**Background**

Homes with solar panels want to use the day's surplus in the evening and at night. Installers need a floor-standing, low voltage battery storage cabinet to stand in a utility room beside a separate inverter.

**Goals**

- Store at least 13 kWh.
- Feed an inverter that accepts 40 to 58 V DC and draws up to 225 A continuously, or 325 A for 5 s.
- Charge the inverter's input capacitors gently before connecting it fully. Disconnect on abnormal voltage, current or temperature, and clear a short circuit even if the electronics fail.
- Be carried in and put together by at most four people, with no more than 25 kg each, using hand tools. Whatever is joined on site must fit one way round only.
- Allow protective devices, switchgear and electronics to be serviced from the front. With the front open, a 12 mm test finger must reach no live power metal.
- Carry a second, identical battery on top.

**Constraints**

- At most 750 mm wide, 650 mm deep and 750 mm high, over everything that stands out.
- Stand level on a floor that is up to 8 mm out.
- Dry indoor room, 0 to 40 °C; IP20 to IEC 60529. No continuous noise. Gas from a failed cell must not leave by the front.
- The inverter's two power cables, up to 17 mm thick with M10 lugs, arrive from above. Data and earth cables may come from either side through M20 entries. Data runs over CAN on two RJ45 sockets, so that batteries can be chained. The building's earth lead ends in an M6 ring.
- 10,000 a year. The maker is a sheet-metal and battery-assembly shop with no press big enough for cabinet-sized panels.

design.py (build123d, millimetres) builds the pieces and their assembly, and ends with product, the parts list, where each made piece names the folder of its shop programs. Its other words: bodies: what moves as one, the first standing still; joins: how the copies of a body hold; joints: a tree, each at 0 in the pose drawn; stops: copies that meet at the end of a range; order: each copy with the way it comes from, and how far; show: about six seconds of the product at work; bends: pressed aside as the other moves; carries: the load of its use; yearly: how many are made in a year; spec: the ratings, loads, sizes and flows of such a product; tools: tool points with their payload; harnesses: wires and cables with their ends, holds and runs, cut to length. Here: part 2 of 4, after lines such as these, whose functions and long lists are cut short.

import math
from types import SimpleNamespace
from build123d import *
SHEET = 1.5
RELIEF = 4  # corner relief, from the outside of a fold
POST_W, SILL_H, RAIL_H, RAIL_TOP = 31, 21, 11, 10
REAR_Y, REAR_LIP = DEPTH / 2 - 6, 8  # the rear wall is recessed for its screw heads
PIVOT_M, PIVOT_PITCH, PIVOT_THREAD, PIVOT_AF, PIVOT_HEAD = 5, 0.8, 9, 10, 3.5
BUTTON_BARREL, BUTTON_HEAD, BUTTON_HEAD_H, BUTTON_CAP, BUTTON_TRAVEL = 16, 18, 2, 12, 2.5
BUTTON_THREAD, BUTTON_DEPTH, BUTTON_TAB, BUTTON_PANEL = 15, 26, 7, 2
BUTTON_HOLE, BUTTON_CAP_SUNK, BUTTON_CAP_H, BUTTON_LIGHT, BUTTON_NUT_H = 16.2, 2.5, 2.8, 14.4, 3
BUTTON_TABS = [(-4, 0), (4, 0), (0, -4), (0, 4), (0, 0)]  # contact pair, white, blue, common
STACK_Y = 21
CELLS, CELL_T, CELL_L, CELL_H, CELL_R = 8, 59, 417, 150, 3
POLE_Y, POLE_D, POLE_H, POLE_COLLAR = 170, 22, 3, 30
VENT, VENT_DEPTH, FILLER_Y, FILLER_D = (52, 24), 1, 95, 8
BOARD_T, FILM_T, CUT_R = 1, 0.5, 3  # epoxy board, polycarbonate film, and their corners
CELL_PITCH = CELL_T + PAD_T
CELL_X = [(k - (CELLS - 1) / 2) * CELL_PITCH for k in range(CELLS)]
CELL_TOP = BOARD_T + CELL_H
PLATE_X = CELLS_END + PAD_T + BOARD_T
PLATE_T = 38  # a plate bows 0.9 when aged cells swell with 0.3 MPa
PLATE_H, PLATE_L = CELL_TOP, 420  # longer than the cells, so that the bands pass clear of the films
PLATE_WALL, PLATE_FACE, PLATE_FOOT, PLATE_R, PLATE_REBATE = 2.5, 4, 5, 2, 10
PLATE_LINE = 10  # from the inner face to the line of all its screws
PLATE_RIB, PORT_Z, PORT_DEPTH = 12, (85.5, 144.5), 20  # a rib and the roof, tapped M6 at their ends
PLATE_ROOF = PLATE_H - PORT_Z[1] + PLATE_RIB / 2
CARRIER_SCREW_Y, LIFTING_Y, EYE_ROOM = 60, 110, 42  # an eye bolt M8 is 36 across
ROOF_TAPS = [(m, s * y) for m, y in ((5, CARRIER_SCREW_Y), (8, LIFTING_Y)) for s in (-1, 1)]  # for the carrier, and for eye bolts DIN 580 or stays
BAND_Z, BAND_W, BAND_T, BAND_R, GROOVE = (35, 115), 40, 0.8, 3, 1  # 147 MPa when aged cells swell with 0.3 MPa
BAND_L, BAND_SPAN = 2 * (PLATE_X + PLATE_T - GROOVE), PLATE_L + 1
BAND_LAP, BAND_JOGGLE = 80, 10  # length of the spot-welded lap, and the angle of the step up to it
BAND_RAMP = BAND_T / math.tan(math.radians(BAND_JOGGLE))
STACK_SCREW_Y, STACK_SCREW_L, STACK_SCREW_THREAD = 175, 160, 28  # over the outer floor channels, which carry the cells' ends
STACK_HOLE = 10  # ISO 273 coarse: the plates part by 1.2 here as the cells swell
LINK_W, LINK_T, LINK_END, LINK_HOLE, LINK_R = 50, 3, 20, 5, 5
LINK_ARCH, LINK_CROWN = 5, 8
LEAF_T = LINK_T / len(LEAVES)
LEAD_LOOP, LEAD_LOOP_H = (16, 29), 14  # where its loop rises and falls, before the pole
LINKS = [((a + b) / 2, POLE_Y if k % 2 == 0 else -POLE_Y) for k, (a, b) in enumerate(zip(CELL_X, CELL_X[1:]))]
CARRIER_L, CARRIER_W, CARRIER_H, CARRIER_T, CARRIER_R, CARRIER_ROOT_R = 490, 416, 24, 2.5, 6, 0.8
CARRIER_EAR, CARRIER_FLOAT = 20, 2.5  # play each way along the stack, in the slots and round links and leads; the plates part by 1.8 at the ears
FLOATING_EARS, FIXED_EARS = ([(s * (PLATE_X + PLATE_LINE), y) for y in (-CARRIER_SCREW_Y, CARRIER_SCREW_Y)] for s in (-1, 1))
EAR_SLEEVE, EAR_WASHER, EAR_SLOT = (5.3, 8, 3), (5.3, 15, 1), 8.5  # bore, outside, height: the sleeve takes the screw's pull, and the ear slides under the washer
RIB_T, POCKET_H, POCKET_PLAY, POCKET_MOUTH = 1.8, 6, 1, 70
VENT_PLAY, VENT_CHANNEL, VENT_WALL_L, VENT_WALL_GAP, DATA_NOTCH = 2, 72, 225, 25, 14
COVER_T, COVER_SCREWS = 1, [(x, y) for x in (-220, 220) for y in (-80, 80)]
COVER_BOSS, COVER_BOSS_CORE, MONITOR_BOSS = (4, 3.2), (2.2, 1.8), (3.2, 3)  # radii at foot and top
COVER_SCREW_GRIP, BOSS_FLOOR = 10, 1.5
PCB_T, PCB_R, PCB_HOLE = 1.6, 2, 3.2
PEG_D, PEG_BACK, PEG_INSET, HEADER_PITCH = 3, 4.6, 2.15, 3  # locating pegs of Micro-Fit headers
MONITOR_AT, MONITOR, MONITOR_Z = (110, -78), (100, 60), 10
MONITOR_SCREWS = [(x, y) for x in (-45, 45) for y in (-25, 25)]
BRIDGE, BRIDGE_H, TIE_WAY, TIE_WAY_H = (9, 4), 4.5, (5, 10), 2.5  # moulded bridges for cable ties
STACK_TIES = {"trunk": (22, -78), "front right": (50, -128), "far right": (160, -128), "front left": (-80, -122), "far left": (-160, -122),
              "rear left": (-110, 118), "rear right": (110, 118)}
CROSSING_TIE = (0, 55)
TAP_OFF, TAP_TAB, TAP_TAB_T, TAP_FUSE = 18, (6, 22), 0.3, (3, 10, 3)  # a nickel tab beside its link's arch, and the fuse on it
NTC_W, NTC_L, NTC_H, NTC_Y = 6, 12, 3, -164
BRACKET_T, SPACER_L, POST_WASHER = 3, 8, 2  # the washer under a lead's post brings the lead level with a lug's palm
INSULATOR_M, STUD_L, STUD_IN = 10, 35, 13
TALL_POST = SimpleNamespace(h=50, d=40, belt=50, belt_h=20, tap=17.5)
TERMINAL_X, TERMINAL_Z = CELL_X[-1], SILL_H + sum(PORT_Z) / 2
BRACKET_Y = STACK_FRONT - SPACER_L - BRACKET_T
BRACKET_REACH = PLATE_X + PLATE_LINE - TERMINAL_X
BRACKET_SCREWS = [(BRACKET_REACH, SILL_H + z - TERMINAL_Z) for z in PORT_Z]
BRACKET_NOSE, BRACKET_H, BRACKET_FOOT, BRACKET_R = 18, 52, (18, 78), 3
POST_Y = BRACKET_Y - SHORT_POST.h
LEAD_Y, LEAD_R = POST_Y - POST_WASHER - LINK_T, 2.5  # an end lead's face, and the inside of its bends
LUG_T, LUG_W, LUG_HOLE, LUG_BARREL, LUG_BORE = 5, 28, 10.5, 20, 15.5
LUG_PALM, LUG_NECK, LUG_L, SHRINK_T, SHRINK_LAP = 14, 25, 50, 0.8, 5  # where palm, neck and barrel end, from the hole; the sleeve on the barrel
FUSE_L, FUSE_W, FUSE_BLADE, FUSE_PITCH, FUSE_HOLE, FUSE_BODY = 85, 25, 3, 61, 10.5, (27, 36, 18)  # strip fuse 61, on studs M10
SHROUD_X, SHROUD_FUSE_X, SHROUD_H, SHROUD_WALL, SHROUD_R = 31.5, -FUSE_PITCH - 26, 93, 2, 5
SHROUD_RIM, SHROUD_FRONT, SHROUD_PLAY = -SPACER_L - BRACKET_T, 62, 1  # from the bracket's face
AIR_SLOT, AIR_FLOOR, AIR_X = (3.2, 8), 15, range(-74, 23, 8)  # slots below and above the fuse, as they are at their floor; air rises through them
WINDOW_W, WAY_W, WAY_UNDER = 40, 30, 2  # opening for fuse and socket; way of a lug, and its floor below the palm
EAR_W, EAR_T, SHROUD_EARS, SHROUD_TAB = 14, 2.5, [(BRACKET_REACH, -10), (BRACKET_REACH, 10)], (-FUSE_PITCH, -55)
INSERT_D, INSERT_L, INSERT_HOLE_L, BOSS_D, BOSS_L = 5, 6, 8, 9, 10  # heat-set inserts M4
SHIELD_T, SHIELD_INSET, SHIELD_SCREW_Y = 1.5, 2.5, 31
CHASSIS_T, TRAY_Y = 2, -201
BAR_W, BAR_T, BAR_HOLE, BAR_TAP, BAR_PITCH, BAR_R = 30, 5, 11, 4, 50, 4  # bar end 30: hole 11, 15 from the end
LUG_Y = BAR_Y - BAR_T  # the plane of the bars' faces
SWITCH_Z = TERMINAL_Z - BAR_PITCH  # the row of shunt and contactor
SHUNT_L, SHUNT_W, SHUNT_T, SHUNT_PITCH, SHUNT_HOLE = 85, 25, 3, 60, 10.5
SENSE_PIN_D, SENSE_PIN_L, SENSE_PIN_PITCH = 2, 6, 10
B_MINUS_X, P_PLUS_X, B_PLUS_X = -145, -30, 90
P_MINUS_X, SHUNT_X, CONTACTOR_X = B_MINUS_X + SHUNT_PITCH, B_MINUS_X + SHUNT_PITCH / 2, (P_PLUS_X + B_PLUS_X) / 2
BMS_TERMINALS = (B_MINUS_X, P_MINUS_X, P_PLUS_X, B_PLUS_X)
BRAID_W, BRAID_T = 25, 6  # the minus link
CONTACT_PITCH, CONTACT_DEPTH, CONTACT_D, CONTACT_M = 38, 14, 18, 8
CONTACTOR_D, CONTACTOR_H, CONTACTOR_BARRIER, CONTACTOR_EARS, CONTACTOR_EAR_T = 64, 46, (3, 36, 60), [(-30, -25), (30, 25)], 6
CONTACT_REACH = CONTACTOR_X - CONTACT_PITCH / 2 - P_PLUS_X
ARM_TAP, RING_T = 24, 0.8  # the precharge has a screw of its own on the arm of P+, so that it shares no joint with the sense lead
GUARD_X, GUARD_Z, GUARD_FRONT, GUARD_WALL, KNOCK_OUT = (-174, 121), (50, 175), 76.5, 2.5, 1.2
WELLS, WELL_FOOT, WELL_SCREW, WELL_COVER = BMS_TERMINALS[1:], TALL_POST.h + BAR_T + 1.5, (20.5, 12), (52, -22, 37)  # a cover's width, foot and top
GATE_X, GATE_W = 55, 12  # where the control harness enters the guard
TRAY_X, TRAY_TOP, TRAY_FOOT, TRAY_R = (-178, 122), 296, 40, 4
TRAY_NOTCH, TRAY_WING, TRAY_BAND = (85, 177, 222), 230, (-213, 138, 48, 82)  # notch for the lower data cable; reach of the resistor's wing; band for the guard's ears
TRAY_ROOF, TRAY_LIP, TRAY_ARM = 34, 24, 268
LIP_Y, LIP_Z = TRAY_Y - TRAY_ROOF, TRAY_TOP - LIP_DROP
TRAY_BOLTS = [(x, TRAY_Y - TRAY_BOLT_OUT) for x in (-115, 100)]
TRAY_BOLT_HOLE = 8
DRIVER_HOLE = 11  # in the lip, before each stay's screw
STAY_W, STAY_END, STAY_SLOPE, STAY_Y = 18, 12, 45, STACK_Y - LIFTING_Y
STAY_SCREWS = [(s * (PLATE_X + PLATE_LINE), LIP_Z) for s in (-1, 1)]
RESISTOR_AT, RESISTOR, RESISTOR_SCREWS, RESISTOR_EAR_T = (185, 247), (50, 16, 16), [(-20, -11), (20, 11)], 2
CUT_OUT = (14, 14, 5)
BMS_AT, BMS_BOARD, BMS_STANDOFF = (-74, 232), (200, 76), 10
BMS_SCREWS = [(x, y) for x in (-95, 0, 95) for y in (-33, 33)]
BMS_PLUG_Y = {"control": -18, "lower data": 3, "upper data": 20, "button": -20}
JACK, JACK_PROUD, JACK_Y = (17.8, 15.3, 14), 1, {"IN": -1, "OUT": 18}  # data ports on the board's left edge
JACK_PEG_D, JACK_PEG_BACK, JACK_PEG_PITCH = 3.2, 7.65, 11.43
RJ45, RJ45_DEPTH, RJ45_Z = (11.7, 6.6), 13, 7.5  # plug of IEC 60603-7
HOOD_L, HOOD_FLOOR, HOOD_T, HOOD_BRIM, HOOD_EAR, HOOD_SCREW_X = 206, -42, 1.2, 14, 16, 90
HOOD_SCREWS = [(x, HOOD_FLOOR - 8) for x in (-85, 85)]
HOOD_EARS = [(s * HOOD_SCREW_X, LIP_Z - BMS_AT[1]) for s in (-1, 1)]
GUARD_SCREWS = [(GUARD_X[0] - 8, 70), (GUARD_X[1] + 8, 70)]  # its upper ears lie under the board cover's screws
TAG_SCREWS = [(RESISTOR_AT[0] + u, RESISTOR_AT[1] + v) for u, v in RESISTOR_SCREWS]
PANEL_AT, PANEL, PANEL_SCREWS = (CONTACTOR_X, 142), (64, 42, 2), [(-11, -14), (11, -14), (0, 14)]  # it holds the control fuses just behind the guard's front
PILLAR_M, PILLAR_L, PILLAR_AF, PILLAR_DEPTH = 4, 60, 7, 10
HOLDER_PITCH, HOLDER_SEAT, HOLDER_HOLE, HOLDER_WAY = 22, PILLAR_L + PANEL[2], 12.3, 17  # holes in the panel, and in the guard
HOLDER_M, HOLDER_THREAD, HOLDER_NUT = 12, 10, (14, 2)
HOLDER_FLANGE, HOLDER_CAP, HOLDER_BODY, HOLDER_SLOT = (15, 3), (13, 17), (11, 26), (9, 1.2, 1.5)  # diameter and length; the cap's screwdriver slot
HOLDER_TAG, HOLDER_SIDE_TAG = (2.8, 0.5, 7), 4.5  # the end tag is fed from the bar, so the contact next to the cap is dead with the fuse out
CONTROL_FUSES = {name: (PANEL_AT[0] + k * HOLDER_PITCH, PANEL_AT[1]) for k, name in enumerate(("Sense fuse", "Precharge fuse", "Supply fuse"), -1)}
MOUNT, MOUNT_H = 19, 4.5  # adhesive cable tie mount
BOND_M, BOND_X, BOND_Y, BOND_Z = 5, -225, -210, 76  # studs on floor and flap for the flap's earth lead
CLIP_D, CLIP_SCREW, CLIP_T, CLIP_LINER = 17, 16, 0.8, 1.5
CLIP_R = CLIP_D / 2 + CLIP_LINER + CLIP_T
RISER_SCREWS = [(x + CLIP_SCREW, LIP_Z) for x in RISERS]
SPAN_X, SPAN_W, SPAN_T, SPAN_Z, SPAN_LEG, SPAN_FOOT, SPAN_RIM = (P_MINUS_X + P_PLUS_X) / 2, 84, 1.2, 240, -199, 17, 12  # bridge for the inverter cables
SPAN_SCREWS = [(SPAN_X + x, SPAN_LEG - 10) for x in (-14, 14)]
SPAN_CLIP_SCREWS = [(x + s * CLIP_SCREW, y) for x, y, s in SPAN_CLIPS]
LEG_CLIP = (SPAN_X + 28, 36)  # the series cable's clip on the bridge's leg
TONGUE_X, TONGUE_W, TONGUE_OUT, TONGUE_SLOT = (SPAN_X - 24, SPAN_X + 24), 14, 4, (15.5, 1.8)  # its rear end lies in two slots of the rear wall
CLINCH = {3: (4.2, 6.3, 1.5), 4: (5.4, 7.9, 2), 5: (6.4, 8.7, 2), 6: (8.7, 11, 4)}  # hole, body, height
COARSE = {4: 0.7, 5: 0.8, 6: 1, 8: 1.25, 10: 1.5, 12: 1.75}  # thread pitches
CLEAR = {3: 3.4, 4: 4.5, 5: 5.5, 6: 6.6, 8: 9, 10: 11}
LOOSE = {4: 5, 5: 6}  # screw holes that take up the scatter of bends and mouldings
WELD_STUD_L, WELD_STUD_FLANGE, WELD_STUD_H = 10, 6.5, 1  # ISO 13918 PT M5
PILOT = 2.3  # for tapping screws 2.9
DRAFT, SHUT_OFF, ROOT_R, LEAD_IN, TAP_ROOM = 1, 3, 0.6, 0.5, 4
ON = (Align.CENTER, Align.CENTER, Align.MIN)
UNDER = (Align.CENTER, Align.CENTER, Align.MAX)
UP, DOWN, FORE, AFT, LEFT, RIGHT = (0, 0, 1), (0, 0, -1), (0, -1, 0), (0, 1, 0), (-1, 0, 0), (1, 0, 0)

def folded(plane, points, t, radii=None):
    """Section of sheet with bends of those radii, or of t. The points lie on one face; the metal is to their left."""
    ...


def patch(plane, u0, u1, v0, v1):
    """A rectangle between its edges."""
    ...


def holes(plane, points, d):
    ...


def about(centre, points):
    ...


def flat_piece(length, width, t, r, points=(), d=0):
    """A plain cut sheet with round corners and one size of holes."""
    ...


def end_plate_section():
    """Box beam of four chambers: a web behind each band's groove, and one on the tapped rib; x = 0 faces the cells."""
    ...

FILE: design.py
def make_end_plate():
    end, face = PLATE_L / 2, PLATE_T - GROOVE
    with BuildPart() as plate:
        extrude(Plane.XZ * end_plate_section(), end, both=True)
        with BuildSketch() as plan:  # the ends are milled round for the bands
            Rectangle(face, PLATE_L, align=(Align.MIN, Align.CENTER))
            fillet(plan.vertices().group_by(Axis.X)[-1], BAND_R)
            Rectangle(PLATE_T, PLATE_L - 2 * PLATE_REBATE, align=(Align.MIN, Align.CENTER))
        extrude(amount=PLATE_H, mode=Mode.INTERSECT)
        screws = holes(Plane.XY, [(PLATE_LINE, -STACK_SCREW_Y), (PLATE_LINE, STACK_SCREW_Y)], STACK_HOLE)
        extrude(screws, PLATE_H, mode=Mode.SUBTRACT)
        for s in (-1, 1):
            for d, depth in ((6, PORT_DEPTH), (6 - COARSE[6], PORT_DEPTH + TAP_ROOM)):
                extrude(holes(Plane.XZ.offset(s * end), [(PLATE_LINE, z) for z in PORT_Z], d), -s * depth, mode=Mode.SUBTRACT)
        for m, y in ROOF_TAPS:
            extrude(holes(Plane.XY.offset(PLATE_H), [(PLATE_LINE, y)], m), -PLATE_ROOF - PLATE_WALL, mode=Mode.SUBTRACT)
    return plate.part


def make_steel_band():
    """In the middle of the rear side one end steps out and laps over the other."""
    y, end = BAND_SPAN / 2, BAND_LAP / 2
    step = -end - BAND_RAMP
    with BuildPart() as loop:
        with BuildSketch():
            RectangleRounded(BAND_L + 2 * BAND_T, BAND_SPAN + 2 * BAND_T, BAND_R + BAND_T)
            RectangleRounded(BAND_L, BAND_SPAN, BAND_R, mode=Mode.SUBTRACT)
        extrude(amount=BAND_W / 2, both=True)
        extrude(patch(Plane.XY, step, -end, y, y + BAND_T), BAND_W / 2, both=True, mode=Mode.SUBTRACT)
        extrude(folded(Plane.XY, [(-BAND_LAP, y), (step, y), (-end, y + BAND_T), (end, y + BAND_T)], BAND_T), BAND_W / 2, both=True)
    return loop.part


def carrier_plan(inset=0):
    """Outline of carrier and cover, scalloped so that the four eye bolts can be turned."""
    with BuildSketch() as plan:
        Rectangle(CARRIER_L - 2 * inset, CARRIER_W - 2 * inset)
        with GridLocations(2 * (PLATE_X + PLATE_LINE), 2 * LIFTING_Y, 2, 2):
            Circle(EYE_ROOM / 2 + inset, mode=Mode.SUBTRACT)
        fillet([corner for corner in plan.vertices() if abs(corner.X) > CARRIER_L / 2 - inset - 1], CARRIER_R - inset)
    return plan.sketch


def tie_places():
    return [*(Pos(*place) for place in STACK_TIES.values()), Pos(*CROSSING_TIE) * Rot(0, 0, 90)]


def carrier_cores():
    """What is hollowed out from below: the ways of the end leads, the way for a tie under each bridge, and the cover's bosses."""
    with BuildPart() as cores:
        with BuildSketch():
            with Locations(*[(x, LINK_W / 2 + 2 * POCKET_PLAY - POLE_Y) for x in (-TERMINAL_X, TERMINAL_X)]):
                RectangleRounded(LINK_W + 2 * CARRIER_FLOAT, 1.5 * LINK_W, LINK_R, align=(Align.CENTER, Align.MAX))
        extrude(amount=POLE_H + LINK_T + POCKET_PLAY, taper=SHUT_OFF)
        with BuildSketch():
            with Locations(*tie_places()):
                RectangleRounded(*TIE_WAY, 2 * CARRIER_ROOT_R)
        extrude(amount=CARRIER_T + TIE_WAY_H, taper=SHUT_OFF)
        with Locations(*COVER_SCREWS):
            Cone(*COVER_BOSS_CORE, CARRIER_H - COVER_SCREW_GRIP, align=ON)
        fillet(cores.edges().filter_by(lambda edge: edge.bounding_box().min.Z > CARRIER_T), CARRIER_ROOT_R)
    return cores.part


def make_busbar_carrier():
    """Tray that drops over the welded links and is screwed to one end plate, and floats on the other: walled link windows, two vent channels, tie bridges and bosses."""
    t, h = CARRIER_T, CARRIER_H
    deck, board_screws = Plane.XY.offset(t), about(MONITOR_AT, MONITOR_SCREWS)
    length, width = CELL_PITCH + 2 * (LINK_END + CARRIER_FLOAT), LINK_W + 2 * POCKET_PLAY
    with BuildPart() as carrier:
        extrude(carrier_plan(), h, taper=DRAFT)
        extrude(deck * carrier_plan(t), h, taper=-DRAFT, mode=Mode.SUBTRACT)
        with BuildSketch(deck) as channels:  # two vent channels; their end walls keep the gas from the sense wires that pass between them
            with GridLocations(VENT_WALL_L + VENT_WALL_GAP, VENT_CHANNEL, 2, 2):
                Rectangle(VENT_WALL_L, t)
            with GridLocations(VENT_WALL_GAP + t, 0, 2, 1):
                Rectangle(t, VENT_CHANNEL)
            for inset in (0, t):
                fillet([corner for corner in channels.vertices() if abs(abs(corner.X) - VENT_WALL_GAP / 2 - inset) < 0.1], CARRIER_R - inset)
        extrude(amount=h - t, taper=DRAFT)
        with BuildSketch(deck):  # walls part each link from its neighbours; sense wires leave by the mouths
            with Locations(*LINKS):
                RectangleRounded(length + 2 * RIB_T, width + 2 * RIB_T, LINK_R + RIB_T)
                Rectangle(POCKET_MOUTH, 2 * width, mode=Mode.SUBTRACT)
        extrude(amount=POCKET_H, taper=DRAFT)
        with BuildSketch(deck):
            with Locations(*tie_places()):
                Rectangle(*BRIDGE)
        extrude(amount=BRIDGE_H, taper=SHUT_OFF)
        with Locations(*[(x, y, t) for x, y in board_screws]):
            Cone(*MONITOR_BOSS, MONITOR_Z - t, align=ON)
        with Locations(*COVER_SCREWS):
            Cone(*COVER_BOSS, h, align=ON)
        fillet(carrier.faces().filter_by(Plane.XY).sort_by(Axis.Z)[1].edges(), CARRIER_ROOT_R)
        with BuildSketch():  # ears
            with GridLocations(0, 2 * CARRIER_SCREW_Y, 1, 2):
                SlotCenterToCenter(2 * (PLATE_X + PLATE_LINE), CARRIER_EAR)
        extrude(amount=t)
        fillet([edge for edge in carrier.edges(Select.NEW).filter_by(Axis.Y) if edge.center().Z > t / 2], CARRIER_ROOT_R)
        with BuildSketch():
            with Locations(*FIXED_EARS):
                Circle(LOOSE[5] / 2)
            with Locations(*FLOATING_EARS):
                SlotCenterToCenter(2 * CARRIER_FLOAT, EAR_SLOT)
        extrude(amount=t, mode=Mode.SUBTRACT)
        with BuildSketch():
            with Locations(*LINKS):
                RectangleRounded(length, width, LINK_R)
        extrude(amount=t + POCKET_H, taper=-DRAFT, mode=Mode.SUBTRACT)
        with BuildSketch():
            with GridLocations(CELL_PITCH, 0, CELLS, 1):
                SlotOverall(*(size + 2 * VENT_PLAY for size in VENT), rotation=90)
        extrude(amount=t, mode=Mode.SUBTRACT)
        with BuildSketch(Plane.XZ.offset(CARRIER_W / 2)) as notch:  # way out for the data cable
            with Locations((MONITOR_AT[0], h)):
                Trapezoid(DATA_NOTCH, h - MONITOR_Z, 90 - DRAFT, rotation=180, align=(Align.CENTER, Align.MIN))
            fillet(notch.vertices().group_by(Axis.Y)[0], t)
        extrude(amount=-2 * t, mode=Mode.SUBTRACT)
        add(carrier_cores(), mode=Mode.SUBTRACT)
        extrude(holes(Plane.XY.offset(BOSS_FLOOR), COVER_SCREWS + board_screws, PILOT), h, mode=Mode.SUBTRACT)
    return carrier.part


def make_stack_cover():
    with BuildPart() as cover:
        extrude(carrier_plan(), COVER_T)
        extrude(holes(Plane.XY, COVER_SCREWS, CLEAR[3]), COVER_T, mode=Mode.SUBTRACT)
        with BuildSketch():
            with Locations(*[(x, 0) for x in CELL_X]):
                SlotOverall(*VENT, rotation=90)
        extrude(amount=COVER_T, mode=Mode.SUBTRACT)
    return cover.part


def make_cell_link():
    """Laser-welded round a sighting hole over each pole. The arch gives as the cells swell."""
    end, crown = CELL_PITCH / 2 + LINK_END, LINK_CROWN / 2
    half = [(crown, LINK_ARCH), (crown + LINK_ARCH, 0), (end, 0)]
    with BuildPart() as link:
        extrude(folded(Plane.XZ, [(-x, z) for x, z in half[::-1]] + half, LINK_T), LINK_W / 2, both=True)
        corners = link.edges().filter_by(Axis.Z).group_by(Axis.X)
        fillet(corners[0] + corners[-1], LINK_R)
        extrude(holes(Plane.XY, [(-CELL_PITCH / 2, 0), (CELL_PITCH / 2, 0)], LINK_HOLE), LINK_T, mode=Mode.SUBTRACT)
    return link.part


def lead_leaf(k):
    """Leaf k of an end lead: from an end cell's pole, at the origin, over a loop, forward and down to the stack's terminal.

    The leaves are welded together at both ends and lie loose between, so loop and leg twist and the pole moves freely along the stack.
    """
    depth, drop = k * LEAF_T, TERMINAL_Z - (SILL_H + CELL_TOP + POLE_H)
    rise, fall, front = -LEAD_LOOP[0] - depth, depth - LEAD_LOOP[1], LEAD_Y - (STACK_Y - POLE_Y) + depth
    top, crown = LINK_T - depth, LINK_T + LEAD_LOOP_H - depth
    hollow, ridge = LEAD_R + depth, LEAD_R + top - LEAF_T
    way = [(LINK_W / 2, top), (rise, top), (rise, crown), (fall, crown), (fall, top), (front, top), (front, drop - LINK_END)]
    with BuildPart() as leaf:
        extrude(folded(Plane.YZ, way, LEAF_T, (hollow, ridge, ridge, hollow, ridge)), LINK_W / 2, both=True)
        fillet(leaf.edges().filter_by(Axis.Z).group_by(Axis.Y)[-1] + leaf.edges().filter_by(Axis.Y).group_by(Axis.Z)[0], LINK_R)
        extrude(holes(Plane.XY, [(0, 0)], LINK_HOLE), LINK_T, mode=Mode.SUBTRACT)
        extrude(holes(Plane.XZ.offset(-front), [(0, drop)], BAR_HOLE), -LEAF_T, mode=Mode.SUBTRACT)  # for a lug M10
    return leaf.part


def make_end_lead():
    return lead_leaf(0)


def make_lead_leaf_a():
    return lead_leaf(1)


def make_lead_leaf_b():
    return lead_leaf(2)


def make_lead_leaf_c():
    return lead_leaf(3)


def make_lead_leaf_d():
    return lead_leaf(4)


def make_tap_tab():
    return flat_piece(*TAP_TAB, TAP_TAB_T, 1)


def bracket(fused):
    """Carries an end lead's post, at the origin, and its shroud; the long one also the fuse's second post."""
    with BuildPart() as plate:
        with BuildSketch() as plan:
            add(patch(Plane.XY, -BRACKET_NOSE - FUSE_PITCH * fused, BRACKET_REACH, -BRACKET_H / 2, BRACKET_H / 2))
            with Locations((BRACKET_REACH, 0)):
                Rectangle(*BRACKET_FOOT)
            if fused:
                x, y, half = *SHROUD_TAB, BRACKET_FOOT[0] / 2
                add(patch(Plane.XY, x - half, x + half, y - half, 0))
            fillet(plan.vertices(), BRACKET_R)
        extrude(amount=-BRACKET_T)
        for points, d in (([(0, 0)] + [(-FUSE_PITCH, 0)] * fused, CLEAR[10]), (BRACKET_SCREWS, CLEAR[6]), (SHROUD_EARS + [SHROUD_TAB] * fused, CLINCH[4][0])):
            extrude(holes(Plane.XY, points, d), -BRACKET_T, mode=Mode.SUBTRACT)
    return plate.part


def make_terminal_bracket():
    return bracket(fused=False)


def make_fuse_bracket():
    return bracket(fused=True)


def tub(xs, ys, rim, front, inset=0):
    """A drafted box from its rim to its front, or, with a wall's inset, the room in it."""
    with BuildPart() as box:
        with BuildSketch(Plane.XY.offset(rim)):
            with Locations((sum(xs) / 2, sum(ys) / 2)):
                RectangleRounded(xs[1] - xs[0] - 2 * inset, ys[1] - ys[0] - 2 * inset, SHROUD_R - inset)
        extrude(amount=front - inset - rim, taper=DRAFT)
        fillet(box.edges().group_by(Axis.Z)[-1], 2 * ROOT_R if inset else SHIELD_INSET)
    return box.part


def insert_holes(points, front):
    with BuildPart() as pins:
        extrude(holes(Plane.XY.offset(front), points, INSERT_D), -INSERT_HOLE_L)
    return pins.part


def shroud_span(fused):
    return SHROUD_FUSE_X if fused else -SHROUD_X, SHROUD_X


def shield_screws(fused):
    return [(-FUSE_PITCH / 2 * fused, s * SHIELD_SCREW_Y) for s in (-1, 1)]


def shroud_room(fused):
    """What is hollowed out from behind: the inside, and the notches for bracket and band."""
    (left, right), rim = shroud_span(fused), Plane.XY.offset(SHROUD_RIM)
    neck, tab, band = (size / 2 + 2 * SHROUD_PLAY for size in (BRACKET_H, BRACKET_FOOT[0], BAND_W))
    with BuildPart() as room:
        add(tub((left, right), (-SHROUD_H / 2, SHROUD_H / 2), SHROUD_RIM, SHROUD_FRONT, SHROUD_WALL))
        extrude(patch(rim, 0, BRACKET_REACH + EAR_W, -neck, neck), -SHROUD_RIM, taper=SHUT_OFF)
        extrude(patch(rim, left - EAR_W, 0, -band, band), BAND_T + 2 * SHROUD_PLAY, taper=SHUT_OFF)
        if fused:
            extrude(patch(rim, SHROUD_TAB[0] - tab, SHROUD_TAB[0] + tab, SHROUD_TAB[1] - EAR_W, 0), -SHROUD_RIM, taper=SHUT_OFF)
    return room.part


def shroud_ways(fused):
    """What is opened from the front: the window over the studs, the way of the lug or link, the fuse's air slots, and the inserts' holes."""
    floor = BRACKET_Y - (POST_Y if fused else LEAD_Y) - WAY_UNDER
    post = -FUSE_PITCH * fused
    with BuildPart() as ways:
        with BuildSketch(Plane.XY.offset(floor)) as plan:
            with Locations((post / 2, 0)):
                Rectangle(WINDOW_W - post, WINDOW_W)
            with Locations((post, 0)):
                Rectangle(SHROUD_H * 0.6, WAY_W, rotation=90 if fused else 180, align=(Align.MIN, Align.CENTER))
            fillet(plan.vertices(), SHROUD_WALL)
        extrude(amount=SHROUD_FRONT - floor, taper=-DRAFT)
        if fused:
            with BuildSketch(Plane.XY.offset(AIR_FLOOR)):
                with Locations(*[(x, s * SHROUD_H / 2) for s in (-1, 1) for x in AIR_X if s < 0 or x > post + WAY_W / 2 + AIR_X.step]):
                    Rectangle(*AIR_SLOT)
            extrude(amount=SHROUD_FRONT - AIR_FLOOR, taper=-DRAFT)
            fillet(ways.edges().filter_by(Axis.Y).group_by(Axis.Z)[0], 2 * ROOT_R)
        add(insert_holes(shield_screws(fused), SHROUD_FRONT))
    return ways.part


def shroud(fused):
    """Insulating box round a stack's terminal; the bracket's face is z = 0. It stays on while the nuts are turned."""
    with BuildPart() as box:
        add(tub(shroud_span(fused), (-SHROUD_H / 2, SHROUD_H / 2), SHROUD_RIM, SHROUD_FRONT))
        with BuildSketch():
            for x, y in SHROUD_EARS:
                SlotCenterPoint((SHROUD_X, y), (x, y), EAR_W)
            if fused:
                SlotCenterPoint((SHROUD_TAB[0], -SHROUD_H / 2), SHROUD_TAB, EAR_W)
        extrude(amount=EAR_T)
        fillet(box.edges(Select.NEW).filter_by_position(Axis.Z, EAR_T - 0.1, EAR_T + 0.1), 2 * ROOT_R)
        extrude(holes(Plane.XY, SHROUD_EARS + [SHROUD_TAB] * fused, CLEAR[4]), EAR_T, mode=Mode.SUBTRACT)
        add(shroud_room(fused), mode=Mode.SUBTRACT)
        extrude(holes(Plane.XY.offset(SHROUD_FRONT), shield_screws(fused), BOSS_D), -BOSS_L, taper=DRAFT)
        fillet(box.edges(Select.NEW).filter_by_position(Axis.Z, 0, SHROUD_FRONT - 1), ROOT_R)
        add(shroud_ways(fused), mode=Mode.SUBTRACT)
    return box.part


def make_terminal_shroud():
    return shroud(fused=False)


def make_fuse_shroud():
    return shroud(fused=True)


def shield(left, right, foot, top, screws):
    with BuildPart() as sheet:
        extrude(patch(Plane.XY, left, right, foot, top), SHIELD_T)
        fillet(sheet.edges().filter_by(Axis.Z), CUT_R)
        extrude(holes(Plane.XY, screws, CLEAR[4]), SHIELD_T, mode=Mode.SUBTRACT)
    return sheet.part


def shroud_shield(fused):
    (left, right), y = shroud_span(fused), SHROUD_H / 2 - SHIELD_INSET
    return shield(left + SHIELD_INSET, right - SHIELD_INSET, -y, y, shield_screws(fused))


def make_terminal_shield():
    return shroud_shield(fused=False)


def make_fuse_shield():
    return shroud_shield(fused=True)


def header_pegs(ways):
    """Across a two-row header, from its middle."""
    return [s * ((ways - 1) * HEADER_PITCH / 2 - PEG_INSET) for s in (-1, 1)] if ways > 3 else [0]


def make_monitor_board():
    x, y = (PEG_BACK - side / 2 for side in MONITOR)
    with BuildPart() as board:
        add(flat_piece(*MONITOR, PCB_T, PCB_R, MONITOR_SCREWS, PCB_HOLE))
        pegs = [(x, v) for v in header_pegs(8)] + [(u, y) for u in header_pegs(2)]
        extrude(holes(Plane.XY, pegs, PEG_D), PCB_T, mode=Mode.SUBTRACT)
    return board.part


def make_thermistor():
    return flat_piece(NTC_W, NTC_L, NTC_H, 1)


# ================================================================ BMS
def make_bms_tray():
    """Upright plate, face on z = 0 and y up: a foot on the floor, and a stayed roof whose lip carries the cable clips."""
    t, (left, right), (notch, notch_foot, notch_top) = CHASSIS_T, TRAY_X, TRAY_NOTCH
    low, eave = SILL_H + 3 * t, TRAY_TOP - TRAY_LIP
    with BuildPart() as tray:
        with BuildSketch() as face:
            add(patch(Plane.XY, left, right, low, notch_foot))
            add(patch(Plane.XY, left, notch, notch_foot, notch_top))
            add(patch(Plane.XY, left, TRAY_WING, notch_top, eave))
            add(patch(Plane.XY, *TRAY_BAND))
            fillet(face.vertices().filter_by_position(Axis.Y, low + t, eave - t), TRAY_R)
        extrude(amount=-t)
        roof = [(eave, -t), (TRAY_TOP, -t), (TRAY_TOP, TRAY_ROOF), (eave, TRAY_ROOF)]
        extrude(folded(Plane.YZ, roof, t), TRAY_ARM, both=True)
        extrude(folded(Plane.YZ.offset(left), [(SILL_H, TRAY_FOOT), (SILL_H, -t), (low, -t)], t), right - left, dir=RIGHT)
        small, posts = about(BMS_AT, BMS_SCREWS) + TAG_SCREWS, [(x, z) for x in BMS_TERMINALS for z in (TERMINAL_Z, SWITCH_Z)]
        for z, points, d in ((0, posts, CLEAR[10]), (0, about((CONTACTOR_X, SWITCH_Z), CONTACTOR_EARS), CLINCH[5][0]),
                             (0, about(BMS_AT, HOOD_SCREWS) + GUARD_SCREWS, CLINCH[4][0]), (0, small, CLINCH[3][0]),
                             (TRAY_ROOF, about(BMS_AT, HOOD_EARS), CLINCH[4][0]), (TRAY_ROOF, RISER_SCREWS, CLINCH[5][0]),
                             (0, about(PANEL_AT, PANEL_SCREWS), CLEAR[PILLAR_M]), (0, STAY_SCREWS, LOOSE[5]), (TRAY_ROOF, STAY_SCREWS, DRIVER_HOLE)):
            extrude(holes(Plane.XY.offset(z), points, d), -t, mode=Mode.SUBTRACT)
        extrude(holes(Plane.XZ.offset(-SILL_H), [(u, TRAY_Y - y) for u, y in TRAY_BOLTS], TRAY_BOLT_HOLE), -t, mode=Mode.SUBTRACT)
    return tray.part


def make_tray_stay():
    """Strut from an end plate's top, where its bolt stands at the origin, forward and up to the back of the tray's roof."""
    t, front, nut = CHASSIS_T, TRAY_Y + CHASSIS_T - STAY_Y, LIP_Z - SILL_H - PLATE_H
    knee = (-front - STAY_END) * math.tan(math.radians(STAY_SLOPE))
    with BuildPart() as stay:
        extrude(folded(Plane.YZ, [(front, nut + STAY_END), (front, knee), (-STAY_END, 0), (STAY_END, 0)], t), STAY_W / 2, both=True)
        fillet(stay.edges().filter_by(Axis.Z).group_by(Axis.Y)[-1] + stay.edges().filter_by(Axis.Y).group_by(Axis.Z)[-1], CUT_R)
        extrude(holes(Plane.XY, [(0, 0)], CLEAR[8]), t, mode=Mode.SUBTRACT)
        extrude(holes(Plane.XZ.offset(-front), [(0, nut)], CLINCH[5][0]), -t, mode=Mode.SUBTRACT)
    return stay.part


def copper_bar(reach):
    """Tinned bar 30 x 5 on two posts: its terminal at the origin, the second post along x, M4 between them for a sense wire, and an arm of that reach."""
    half = BAR_W / 2
    with BuildPart() as bar:
        extrude(patch(Plane.XY, -half, BAR_PITCH + half, -half, half), BAR_T)
        if reach:
            extrude(patch(Plane.XY, BAR_PITCH - half, BAR_PITCH + half, 0, reach + half), BAR_T)
            fillet(bar.edges().filter_by(Axis.Z), BAR_R)
            extrude(holes(Plane.XY, [(BAR_PITCH, reach)], CLEAR[CONTACT_M]), BAR_T, mode=Mode.SUBTRACT)
            extrude(holes(Plane.XY, [(BAR_PITCH, ARM_TAP)], BAR_TAP), BAR_T, mode=Mode.SUBTRACT)
        extrude(holes(Plane.XY, [(0, 0), (BAR_PITCH, 0)], BAR_HOLE), BAR_T, mode=Mode.SUBTRACT)
        extrude(holes(Plane.XY, [(BAR_PITCH / 2, 0)], BAR_TAP), BAR_T, mode=Mode.SUBTRACT)
    return bar.part


def make_shunt_bar():
    return copper_bar(reach=0)


def make_contactor_bar():
    """The one for B+ is turned over."""
    return copper_bar(CONTACT_REACH)


def make_bms_board():
    edge = BMS_BOARD[0] / 2
    with BuildPart() as board:
        add(flat_piece(*BMS_BOARD, PCB_T, PCB_R, BMS_SCREWS, PCB_HOLE))
        with BuildSketch():
            for plug, ways in (("control", 4), ("lower data", 2), ("upper data", 2)):
                with Locations(*[(edge - PEG_BACK, BMS_PLUG_Y[plug] + v) for v in header_pegs(ways)]):
                    Circle(PEG_D / 2)
            with Locations(*[(JACK_PEG_BACK - JACK_PROUD - edge, y) for y in JACK_Y.values()]):
                with GridLocations(0, JACK_PEG_PITCH, 1, 2):
                    Circle(JACK_PEG_D / 2)
        extrude(amount=PCB_T, mode=Mode.SUBTRACT)
    return board.part


def make_board_cover():
    """Closes the board in from below and in front; its two ears lie on the tray's lip, and both ends stay open for the plugs."""
    t, eave = HOOD_T, TRAY_TOP - TRAY_LIP - BMS_AT[1] + 2
    front = Plane.XY.offset(TRAY_ROOF)
    with BuildPart() as cover:
        step = [(HOOD_FLOOR - HOOD_BRIM, EAR_T), (HOOD_FLOOR, EAR_T), (HOOD_FLOOR, TRAY_ROOF), (eave, TRAY_ROOF)]
        extrude(folded(Plane.YZ, step, t), HOOD_L / 2, both=True)
        for x, y in HOOD_EARS:
            extrude(patch(front, x - HOOD_EAR / 2, x + HOOD_EAR / 2, eave, y + HOOD_EAR / 2), t)
        fillet([edge for edge in cover.edges().filter_by(Axis.Z) if edge.length < 2 * t], 2)
        extrude(holes(Plane.XY.offset(EAR_T), HOOD_SCREWS, CLEAR[4]), t, mode=Mode.SUBTRACT)
        extrude(holes(front, HOOD_EARS, LOOSE[4]), t, mode=Mode.SUBTRACT)
    return cover.part


def make_fuse_panel():
    with BuildPart() as panel:
        add(flat_piece(*PANEL, CUT_R, PANEL_SCREWS, CLEAR[PILLAR_M]))
        with GridLocations(HOLDER_PITCH, 0, len(CONTROL_FUSES), 1):
            Hole(HOLDER_HOLE / 2)
    return panel.part


def guard_room():
    """What is hollowed out from behind: the inside, and the notches for the minus link and the control harness."""
    link = BRAID_W / 2 + 5
    with BuildPart() as room:
        add(tub(GUARD_X, GUARD_Z, 0, GUARD_FRONT, GUARD_WALL))
        extrude(patch(Plane.XY, GUARD_X[0] - EAR_W, B_MINUS_X, TERMINAL_Z - link, TERMINAL_Z + link), TRAY_Y - LUG_Y + BRAID_T + WAY_UNDER, taper=SHUT_OFF)
        extrude(patch(Plane.XY, GATE_X - GATE_W / 2, GATE_X + GATE_W / 2, TERMINAL_Z, GUARD_Z[1] + EAR_W), GATE_W, taper=SHUT_OFF)
    return room.part


def wells(z, width):
    """Outlines round P-, P+ and B+, each open upward for its cable."""
    with BuildSketch(Plane.XY.offset(z)) as plan:
        for x in WELLS:
            SlotCenterPoint((x, (TERMINAL_Z + GUARD_Z[1]) / 2), (x, TERMINAL_Z), width)
    return plan.sketch


def well_screws(x):
    return [(x + s * WELL_SCREW[0], TERMINAL_Z + WELL_SCREW[1]) for s in (-1, 1)]


def guard_ways():
    """What is opened from the front: the wells, the ways to the control fuses, and the inserts' holes."""
    floor = TRAY_Y - LUG_Y - WAY_UNDER
    with BuildPart() as ways:
        extrude(wells(floor, WAY_W), GUARD_FRONT - floor, taper=-DRAFT)
        with BuildSketch(Plane.XY.offset(floor)):  # webs close the ways of P- and P+ until the installer breaks them out
            with Locations(*[(x, GUARD_Z[1] - GUARD_WALL) for x in (P_MINUS_X, P_PLUS_X)]):
                Rectangle(WAY_W + 2 * RIB_T, KNOCK_OUT)
        extrude(amount=GUARD_FRONT - floor, taper=DRAFT / 2, mode=Mode.SUBTRACT)
        extrude(holes(Plane.XY.offset(GUARD_FRONT), CONTROL_FUSES.values(), HOLDER_WAY), -GUARD_WALL, taper=SHUT_OFF)
        add(insert_holes([screw for x in WELLS for screw in well_screws(x)], GUARD_FRONT))
    return ways.part


def make_bar_guard():
    """Insulating box over bars, shunt and contactor.

    It stays on: P-, P+ and B+ each lie in a walled well under a cover of their own, and the caps of the control fuses stand out through its front.
    """
    outside, upper_ears = tub(GUARD_X, GUARD_Z, 0, GUARD_FRONT), about(BMS_AT, HOOD_SCREWS)
    with BuildPart() as collars:
        extrude(wells(WELL_FOOT, WAY_W + 2 * RIB_T), GUARD_FRONT - WELL_FOOT - 1, taper=-DRAFT)
        extrude(holes(Plane.XY.offset(GUARD_FRONT), [screw for x in WELLS for screw in well_screws(x)], BOSS_D), -BOSS_L, taper=DRAFT)
        add(tub(GUARD_X, GUARD_Z, 0, GUARD_FRONT, GUARD_WALL / 2), mode=Mode.INTERSECT)
    with BuildPart() as guard:
        add(outside)
        with BuildSketch():
            for side, (x, y) in zip(GUARD_X, GUARD_SCREWS):
                SlotCenterPoint((side, y), (x, y), EAR_W)
            for x, y in upper_ears:
                SlotCenterPoint((x, GUARD_Z[1]), (x, y), EAR_W)
        extrude(amount=EAR_T)
        fillet(guard.edges(Select.NEW).filter_by_position(Axis.Z, EAR_T - 0.1, EAR_T + 0.1), ROOT_R)
        extrude(holes(Plane.XY, GUARD_SCREWS + upper_ears, LOOSE[4]), EAR_T, mode=Mode.SUBTRACT)
        add(guard_room(), mode=Mode.SUBTRACT)
        add(collars.part)
        fillet(guard.edges(Select.NEW), ROOT_R)
        add(guard_ways(), mode=Mode.SUBTRACT)
    return guard.part


def make_well_cover():
    width, foot, top = WELL_COVER
    return shield(-width / 2, width / 2, foot, top, about((0, -TERMINAL_Z), well_screws(0)))


def make_cable_bridge():
    """Carries the inverter cables from the lid's entry over the upper stack, and screens them from its vents."""
    t, half, rear = SPAN_T, SPAN_W / 2, REAR_Y - SHEET - 1
    top = Plane.XY.offset(SPAN_Z)
    with BuildPart() as bridge:
        leg = [(SPAN_LEG - SPAN_FOOT, SILL_H), (SPAN_LEG + t, SILL_H), (SPAN_LEG + t, SPAN_Z - t), (rear, SPAN_Z - t)]
        extrude(folded(Plane.YZ.offset(SPAN_X), leg, t), half - RELIEF, both=True)
        rims = [(SPAN_X + half, SPAN_Z - SPAN_RIM), (SPAN_X + half, SPAN_Z), (SPAN_X - half, SPAN_Z), (SPAN_X - half, SPAN_Z - SPAN_RIM)]
        extrude(folded(Plane.XZ.offset(-rear), rims, t), rear - SPAN_LEG - RELIEF, dir=FORE)
        for x in TONGUE_X:
            extrude(patch(top, x - TONGUE_W / 2, x + TONGUE_W / 2, rear, REAR_Y + TONGUE_OUT), -t)
        fillet(bridge.edges().filter_by(Axis.Z).group_by(Axis.Y)[-1] + bridge.edges().filter_by(Axis.Z).group_by(Axis.Y)[0], CUT_R)
        extrude(holes(top, SPAN_CLIP_SCREWS, CLINCH[5][0]), -t, mode=Mode.SUBTRACT)
        extrude(holes(Plane.XZ.offset(-SPAN_LEG), about((0, CLIP_SCREW), [LEG_CLIP]), CLINCH[5][0]), -t, mode=Mode.SUBTRACT)
        extrude(holes(Plane.XY.offset(SILL_H), SPAN_SCREWS, LOOSE[5]), t, mode=Mode.SUBTRACT)
    return bridge.part


# ================================================================ bought units
def make_insulator_post(size):
    with BuildPart() as post:
        Cylinder(size.d / 2, size.h, align=ON)
        with BuildSketch(Plane.XY.offset(size.h / 2)):
            RegularPolygon(size.belt / 2, 8, rotation=22.5)
        extrude(amount=size.belt_h / 2, both=True)
        with Locations((0, 0, 0), (0, 0, size.h)):
            Cylinder(INSULATOR_M / 2, 2 * size.tap, mode=Mode.SUBTRACT)
    return post.part

def make_contactor():
    with BuildPart() as contactor:
        Cylinder(CONTACTOR_D / 2, CONTACTOR_H, align=ON)
        with BuildSketch():
            SlotCenterPoint((0, 0), CONTACTOR_EARS[0], EAR_W)
            with Locations(*CONTACTOR_EARS):
                Circle(CLEAR[5] / 2, mode=Mode.SUBTRACT)
        extrude(amount=CONTACTOR_EAR_T)
        Box(*CONTACTOR_BARRIER, align=ON)  # barrier between the main terminals
        with Locations((-CONTACT_PITCH / 2, 0, TALL_POST.h), (CONTACT_PITCH / 2, 0, TALL_POST.h)):
            Cylinder(CONTACT_D / 2, TALL_POST.h - CONTACTOR_H, align=UNDER)
            Cylinder(CONTACT_M / 2, CONTACT_DEPTH, align=UNDER, mode=Mode.SUBTRACT)
    return contactor.part


def make_fuse():
    with BuildPart() as fuse:
        add(flat_piece(FUSE_L, FUSE_W, FUSE_BLADE, 3, [(-FUSE_PITCH / 2, 0), (FUSE_PITCH / 2, 0)], FUSE_HOLE))
        with Locations((0, 0, 1)):
            Box(*FUSE_BODY, align=ON)
        fillet(fuse.edges().filter_by(Axis.X).group_by(Axis.Z)[-1], 3)
    return fuse.part


def make_tap_fuse():
    """Its inner lead is soldered to the tab, its outer one to the sense wire; both lie under its sleeve"""
    return flat_piece(*TAP_FUSE, 1)


def make_minus_link():
    """Copper braid between two pressed ends, as it lies from the stack's terminal, at the origin, forward to B-. It gives as the stack swells."""
    length, rise, end = TERMINAL_X + B_MINUS_X, LEAD_Y - LUG_Y, BRAID_W / 2
    with BuildPart() as link:
        with Locations((0, 0, 0), (length, 0, rise)):
            Box(BAR_W, BRAID_W, BRAID_T, align=ON)
            Cylinder(BAR_HOLE / 2, BRAID_T, align=ON, mode=Mode.SUBTRACT)
        with BuildLine(Plane.XZ) as lay_of_braid:
            start, middle, stop = (BAR_W / 2, BRAID_T / 2), (length / 2, (rise + BRAID_T) / 2), (length - BAR_W / 2, rise + BRAID_T / 2)
            TangentArc(start, middle, tangent=(1, 0))
            TangentArc(stop, middle, tangent=(-1, 0))
        sweep(patch(Plane.YZ.offset(BAR_W / 2), -end, end, 0, BRAID_T), lay_of_braid.wire())
    return link.part


def make_shunt():
    with BuildPart() as shunt:
        add(flat_piece(SHUNT_L, SHUNT_W, SHUNT_T, 1, [(-SHUNT_PITCH / 2, 0), (SHUNT_PITCH / 2, 0)], SHUNT_HOLE))
        with GridLocations(SENSE_PIN_PITCH, 0, 2, 1):
            Cylinder(SENSE_PIN_D / 2, SENSE_PIN_L, align=UNDER)
    return shunt.part


def make_precharge_resistor():
    length, width, height = RESISTOR
    with BuildPart() as resistor:
        Box(length, width, height, align=ON)
        chamfer(resistor.edges().filter_by(Axis.X).group_by(Axis.Z)[-1], 3)
        with Locations(*RESISTOR_SCREWS):
            Box(10, 8, RESISTOR_EAR_T, align=ON)
            Cylinder(1.6, RESISTOR_EAR_T, align=ON, mode=Mode.SUBTRACT)
        with Locations((0, 0, height / 2)):
            Cylinder(1, length + 16, rotation=(0, 90, 0))
    return resistor.part


def make_cut_out():
    return flat_piece(*CUT_OUT, 1)


def make_button_body():
    with BuildPart() as body:
        Cylinder(BUTTON_HEAD / 2, BUTTON_HEAD_H, align=ON)
        chamfer(body.edges().sort_by(Axis.Z)[-1], 0.8)
        Cylinder(BUTTON_BARREL / 2, BUTTON_THREAD, align=UNDER)
        Cylinder(BUTTON_BARREL / 2 - 1, BUTTON_DEPTH, align=UNDER)
        with Locations(*[(x, y, -BUTTON_DEPTH) for x, y in BUTTON_TABS]):
            Box(0.5, 2.8, BUTTON_TAB, align=UNDER)
        with Locations((0, 0, BUTTON_HEAD_H)):
            Cylinder(BUTTON_LIGHT / 2, 0.25, align=UNDER, mode=Mode.SUBTRACT)  # light ring
            Cylinder(BUTTON_CAP / 2 + 0.1, BUTTON_CAP_SUNK + BUTTON_TRAVEL, align=UNDER, mode=Mode.SUBTRACT)
    return body.part


def make_button_cap():
    with BuildPart() as cap:
        with Locations((0, 0, BUTTON_HEAD_H - BUTTON_CAP_SUNK)):
            Cylinder(BUTTON_CAP / 2, BUTTON_CAP_H, align=ON)
        fillet(cap.edges().sort_by(Axis.Z)[-1], 0.25)
    return cap.part


def make_button_nut():
    with BuildPart() as nut:
        with BuildSketch(Plane.XY.offset(-BUTTON_PANEL)):
            RegularPolygon(BUTTON_HEAD / 2, 6, major_radius=False)
            Circle(BUTTON_BARREL / 2 + 0.04, mode=Mode.SUBTRACT)
        extrude(amount=-BUTTON_NUT_H)
    return nut.part


def make_control_fuse():
    """Touch-safe panel holder for a fuse 5 x 20; its flange seats on z = 0."""
    with BuildPart() as holder:
        for (d, length), side in ((HOLDER_FLANGE, ON), (HOLDER_CAP, ON), ((HOLDER_M, HOLDER_THREAD), UNDER), (HOLDER_BODY, UNDER)):
            Cylinder(d / 2, length, align=side)
        with Locations((0, 0, HOLDER_CAP[1])):
            Box(*HOLDER_SLOT, align=UNDER, mode=Mode.SUBTRACT)
        with Locations(*[(0, y, -HOLDER_BODY[1]) for y in (0, HOLDER_SIDE_TAG)]):
            Box(*HOLDER_TAG, align=UNDER)
    return holder.part


def make_data_socket():
    """RJ45 jack on the board's face; its mouth lies on x = 0 and looks toward -x."""
    start = (Align.MIN, Align.CENTER, Align.CENTER)
    with BuildPart() as jack:
        Box(*JACK, align=(Align.MIN, Align.CENTER, Align.MIN))
        with Locations((0, 0, RJ45_Z)):
            Box(RJ45_DEPTH, RJ45[0] + 0.2, RJ45[1] + 0.2, align=start, mode=Mode.SUBTRACT)
        with Locations((0, 0, RJ45_Z - RJ45[1] / 2)):  # the latch's way, wider behind two shoulders
            Box(RJ45_DEPTH, 4.8, 5, align=start, mode=Mode.SUBTRACT)
            with Locations((1.5, 0)):
                Box(RJ45_DEPTH - 1.5, 6.3, 5, align=start, mode=Mode.SUBTRACT)
    return jack.part


def make_terminator():
    """Plug with the bus resistors, as it sits in its jack."""
    root = RJ45_Z - RJ45[1] / 2
    with BuildPart() as plug:
        with BuildSketch(Plane.YZ.offset(-6)):
            with Locations((0, RJ45_Z + 1)):
                RectangleRounded(13.5, 10, 2)
        extrude(amount=-16)
        extrude(patch(Plane.XY.offset(root), -6, RJ45_DEPTH, -RJ45[0] / 2, RJ45[0] / 2), RJ45[1])
        for tip, width in ((1.5, 6), (-5, 3.2)):  # latch and its release tab
            with BuildSketch(Plane.XZ):
                Polygon((tip, root - 2.2), (5, root - 2.2), (12, root), (9.5, root), (5, root - 1.4), (tip, root - 1.4), align=None)
            extrude(amount=width / 2, both=True)
    return plug.part


def make_tie_mount():
    with BuildPart() as mount:
        add(flat_piece(MOUNT, MOUNT, 1.5, 2))
        Box(8, 8, MOUNT_H, align=ON)
        with Locations((0, 0, 1.5)):
            Box(4, 8, 1.7, align=ON, mode=Mode.SUBTRACT)
    return mount.part


def make_cable_lug():
    """Lug M10 for 120 mm2: hole 10.5, barrel 15.5. The cable leaves toward +x."""
    r = LUG_BARREL / 2
    with BuildPart() as lug:
        extrude(patch(Plane.XY, -LUG_W / 2, LUG_PALM, -LUG_W / 2, LUG_W / 2), LUG_T)
        fillet(lug.edges().filter_by(Axis.Z).group_by(Axis.X)[0], LUG_W / 2 - 1)
        with BuildSketch(Plane.YZ.offset(LUG_PALM)):
            with Locations((0, LUG_T / 2)):
                RectangleRounded(LUG_W, LUG_T, 1.5)
        with BuildSketch(Plane.YZ.offset(LUG_NECK)):
            with Locations((0, r)):
                RectangleRounded(LUG_BARREL - 0.5, LUG_BARREL - 0.5, r - 0.5)
        loft()
        extrude(holes(Plane.YZ.offset(LUG_NECK), [(0, r)], LUG_BARREL), LUG_L - LUG_NECK)
        extrude(holes(Plane.YZ.offset(LUG_L), [(0, r)], LUG_BORE), -1, mode=Mode.SUBTRACT)  # crimped solid behind its mouth
        extrude(holes(Plane.XY, [(0, 0)], LUG_HOLE), LUG_T, mode=Mode.SUBTRACT)
    return lug.part


def make_lug_sleeve():
    """Heat-shrink tube, as it lies on a lug's barrel and closes down on the cable."""
    barrel, cable, length = LUG_BARREL / 2, CLIP_D / 2, LUG_L - LUG_NECK
    with BuildPart() as sleeve:
        with BuildSketch(Plane.XZ):
            Polygon((barrel, 0), (barrel + SHRINK_T, 0), (barrel + SHRINK_T, length + SHRINK_T), (cable + SHRINK_T, length + SHRINK_LAP),
                    (cable, length + SHRINK_LAP), (barrel, length), align=None)
        revolve(axis=Axis.Z)
    return sleeve.part


def make_cable_clip():
    """P-clip; the cable runs along y, the screw stands at +x."""
    with BuildPart() as clip:
        with BuildSketch(Plane.XZ):
            Rectangle(CLIP_SCREW + 6, 2 * CLIP_T, align=Align.MIN)
            with Locations((0, CLIP_R)):
                Circle(CLIP_R)
                Circle(CLIP_D / 2, mode=Mode.SUBTRACT)
        extrude(amount=6, both=True)
        extrude(holes(Plane.XY, [(CLIP_SCREW, 0)], 5.3), 2 * CLIP_T, mode=Mode.SUBTRACT)
    return clip.part


# ================================================================ standard parts
def make_ring(bore, outside, height):
    with BuildPart() as ring:
        Cylinder(outside / 2, height, align=ON)
        Cylinder(bore / 2, height, align=ON, mode=Mode.SUBTRACT)
    return ring.part


def make_nut(m, flats, height):
    with BuildPart() as nut:
        with BuildSketch():
            RegularPolygon(flats / 2, 6, major_radius=False)
            Circle(m / 2, mode=Mode.SUBTRACT)
        extrude(amount=height)
    return nut.part


def make_pivot_nut():
    """Nylon-insert nut ISO 7040 M5."""
    flats, height, collar, collar_h = 8, 4.7, 7.5, 1.5
    with BuildPart() as nut:
        add(make_nut(PIVOT_M, flats, height))
        add(make_ring(PIVOT_M, collar, height + collar_h))
    return nut.part


def flanged_hexagon(flats, height, flange, edge):
    with BuildPart() as head:
        Cylinder(flange / 2, edge, align=ON)
        with Locations((0, 0, edge)):
            Cone(flange / 2, flats / 2, edge, align=ON)
        with BuildSketch():
            RegularPolygon(flats / 2, 6, major_radius=False)
        extrude(amount=height)
    return head.part


def make_flange_nut():
    """Serrated flange nut DIN 6923 M5."""
    with BuildPart() as nut:
        add(flanged_hexagon(flats=8, height=5, flange=11.8, edge=1))
        Hole(BOND_M / 2)
    return nut.part


def make_clinch_nut(m):
    shank, body, height = CLINCH[m]
    with BuildPart() as nut:
        Cylinder(body / 2, height, align=ON)
        Cylinder(shank / 2, 0.9, align=UNDER)
        Cylinder(m / 2, 2 * height, mode=Mode.SUBTRACT)
    return nut.part


def make_pillar_standoff():
    up = (Align.CENTER, Align.CENTER, Align.MIN)
    with BuildPart() as standoff:
        Cylinder(0.59 * PILLAR_AF, PILLAR_L, align=up)
        chamfer(standoff.edges().filter_by(GeomType.CIRCLE), 0.08 * PILLAR_AF)  # turned ends, which cut the hexagon's corners
        with BuildSketch():
            RegularPolygon(PILLAR_AF / 2, 6, major_radius=False, rotation=30)
        extrude(amount=PILLAR_L, mode=Mode.INTERSECT)
        with Locations((0, 0, 0), (0, 0, PILLAR_L - PILLAR_DEPTH)):
            Cylinder(PILLAR_M / 2, PILLAR_DEPTH, align=up, mode=Mode.SUBTRACT)  # threads, at their major diameter
    return standoff.part


def make_insert():
    with BuildPart() as insert:
        Cylinder(INSERT_D / 2, INSERT_L, align=UNDER)
        Hole(2)
    return insert.part


def make_stud(m, length):
    with BuildPart() as stud:
        Cylinder(m / 2, length, align=ON)
        chamfer(stud.edges().sort_by(Axis.Z)[-1], 0.6)
    return stud.part


def make_weld_stud():
    with BuildPart() as stud:
        add(make_stud(BOND_M, WELD_STUD_L))
        Cylinder(WELD_STUD_FLANGE / 2, WELD_STUD_H, align=ON)
    return stud.part


def make_pan_screw(m, length):
    head, height = {2.9: (5.5, 2.4), 3: (5.6, 2.4), 4: (8, 3.1), 5: (9.5, 3.7), 6: (12, 4.6)}[m]
    with BuildPart() as screw:
        Cylinder(head / 2, height, align=ON)
        fillet(screw.edges().sort_by(Axis.Z)[-1], 0.55 * height)
        Cylinder(m / 2, length, align=UNDER)
        chamfer(screw.edges().sort_by(Axis.Z)[0], 0.12 * m)
        with BuildSketch(Plane.XY.offset(height)):  # cross recess
            Rectangle(m, 0.2 * m)
            Rectangle(0.2 * m, m)
        extrude(amount=-0.6 * height, mode=Mode.SUBTRACT)
    return screw.part


def make_hex_bolt(m, length):
    flats, height = {6: (10, 4), 8: (13, 5.3), 10: (16, 6.4)}[m]
    with BuildPart() as bolt:
        Cylinder(m / 2, length, align=UNDER)
        chamfer(bolt.edges().sort_by(Axis.Z)[0], 0.6)
        with BuildSketch():
            RegularPolygon(flats / 2, 6, major_radius=False)
        extrude(amount=height)
    return bolt.part


def make_flange_bolt(m, length):
    """DIN 6921."""
    with BuildPart() as bolt:
        Cylinder(m / 2, length, align=UNDER)
        chamfer(bolt.edges().sort_by(Axis.Z)[0], 0.6)
        add(flanged_hexagon(*{6: (10, 6.6, 14.2, 1.1), 8: (13, 8.1, 18, 1.2)}[m]))
    return bolt.part


def make_terminal_stud():
    """Set screw ISO 4026 M10."""
    with BuildPart() as stud:
        Cylinder(INSULATOR_M / 2, STUD_L, align=UNDER)
        chamfer(stud.edges().sort_by(Axis.Z)[0], 0.6)
        with BuildSketch():
            RegularPolygon(INSULATOR_M / 4, 6, major_radius=False)
        extrude(amount=-6, mode=Mode.SUBTRACT)
    return stud.part


def make_post_screw():
    """Button head screw ISO 7380 M10 x 16: its low, round head keeps clear of the stack."""
    length, head, height, rim, crown, key = 16, 17.5, 5.5, 0.8, 7.5, 6
    with BuildPart() as screw:
        with BuildSketch(Plane.XZ):
            with BuildLine():
                Polyline((crown / 2, height), (0, height), (0, 0), (head / 2, 0), (head / 2, rim))
                RadiusArc((crown / 2, height), (head / 2, rim), INSULATOR_M)
            make_face()
        revolve(axis=Axis.Z)
        Cylinder(INSULATOR_M / 2, length, align=UNDER)
        chamfer(screw.edges().sort_by(Axis.Z)[0], 0.6)
        with BuildSketch(Plane.XY.offset(height)):
            RegularPolygon(key / 2, 6, major_radius=False)
        extrude(amount=-0.6 * height, mode=Mode.SUBTRACT)
    return screw.part
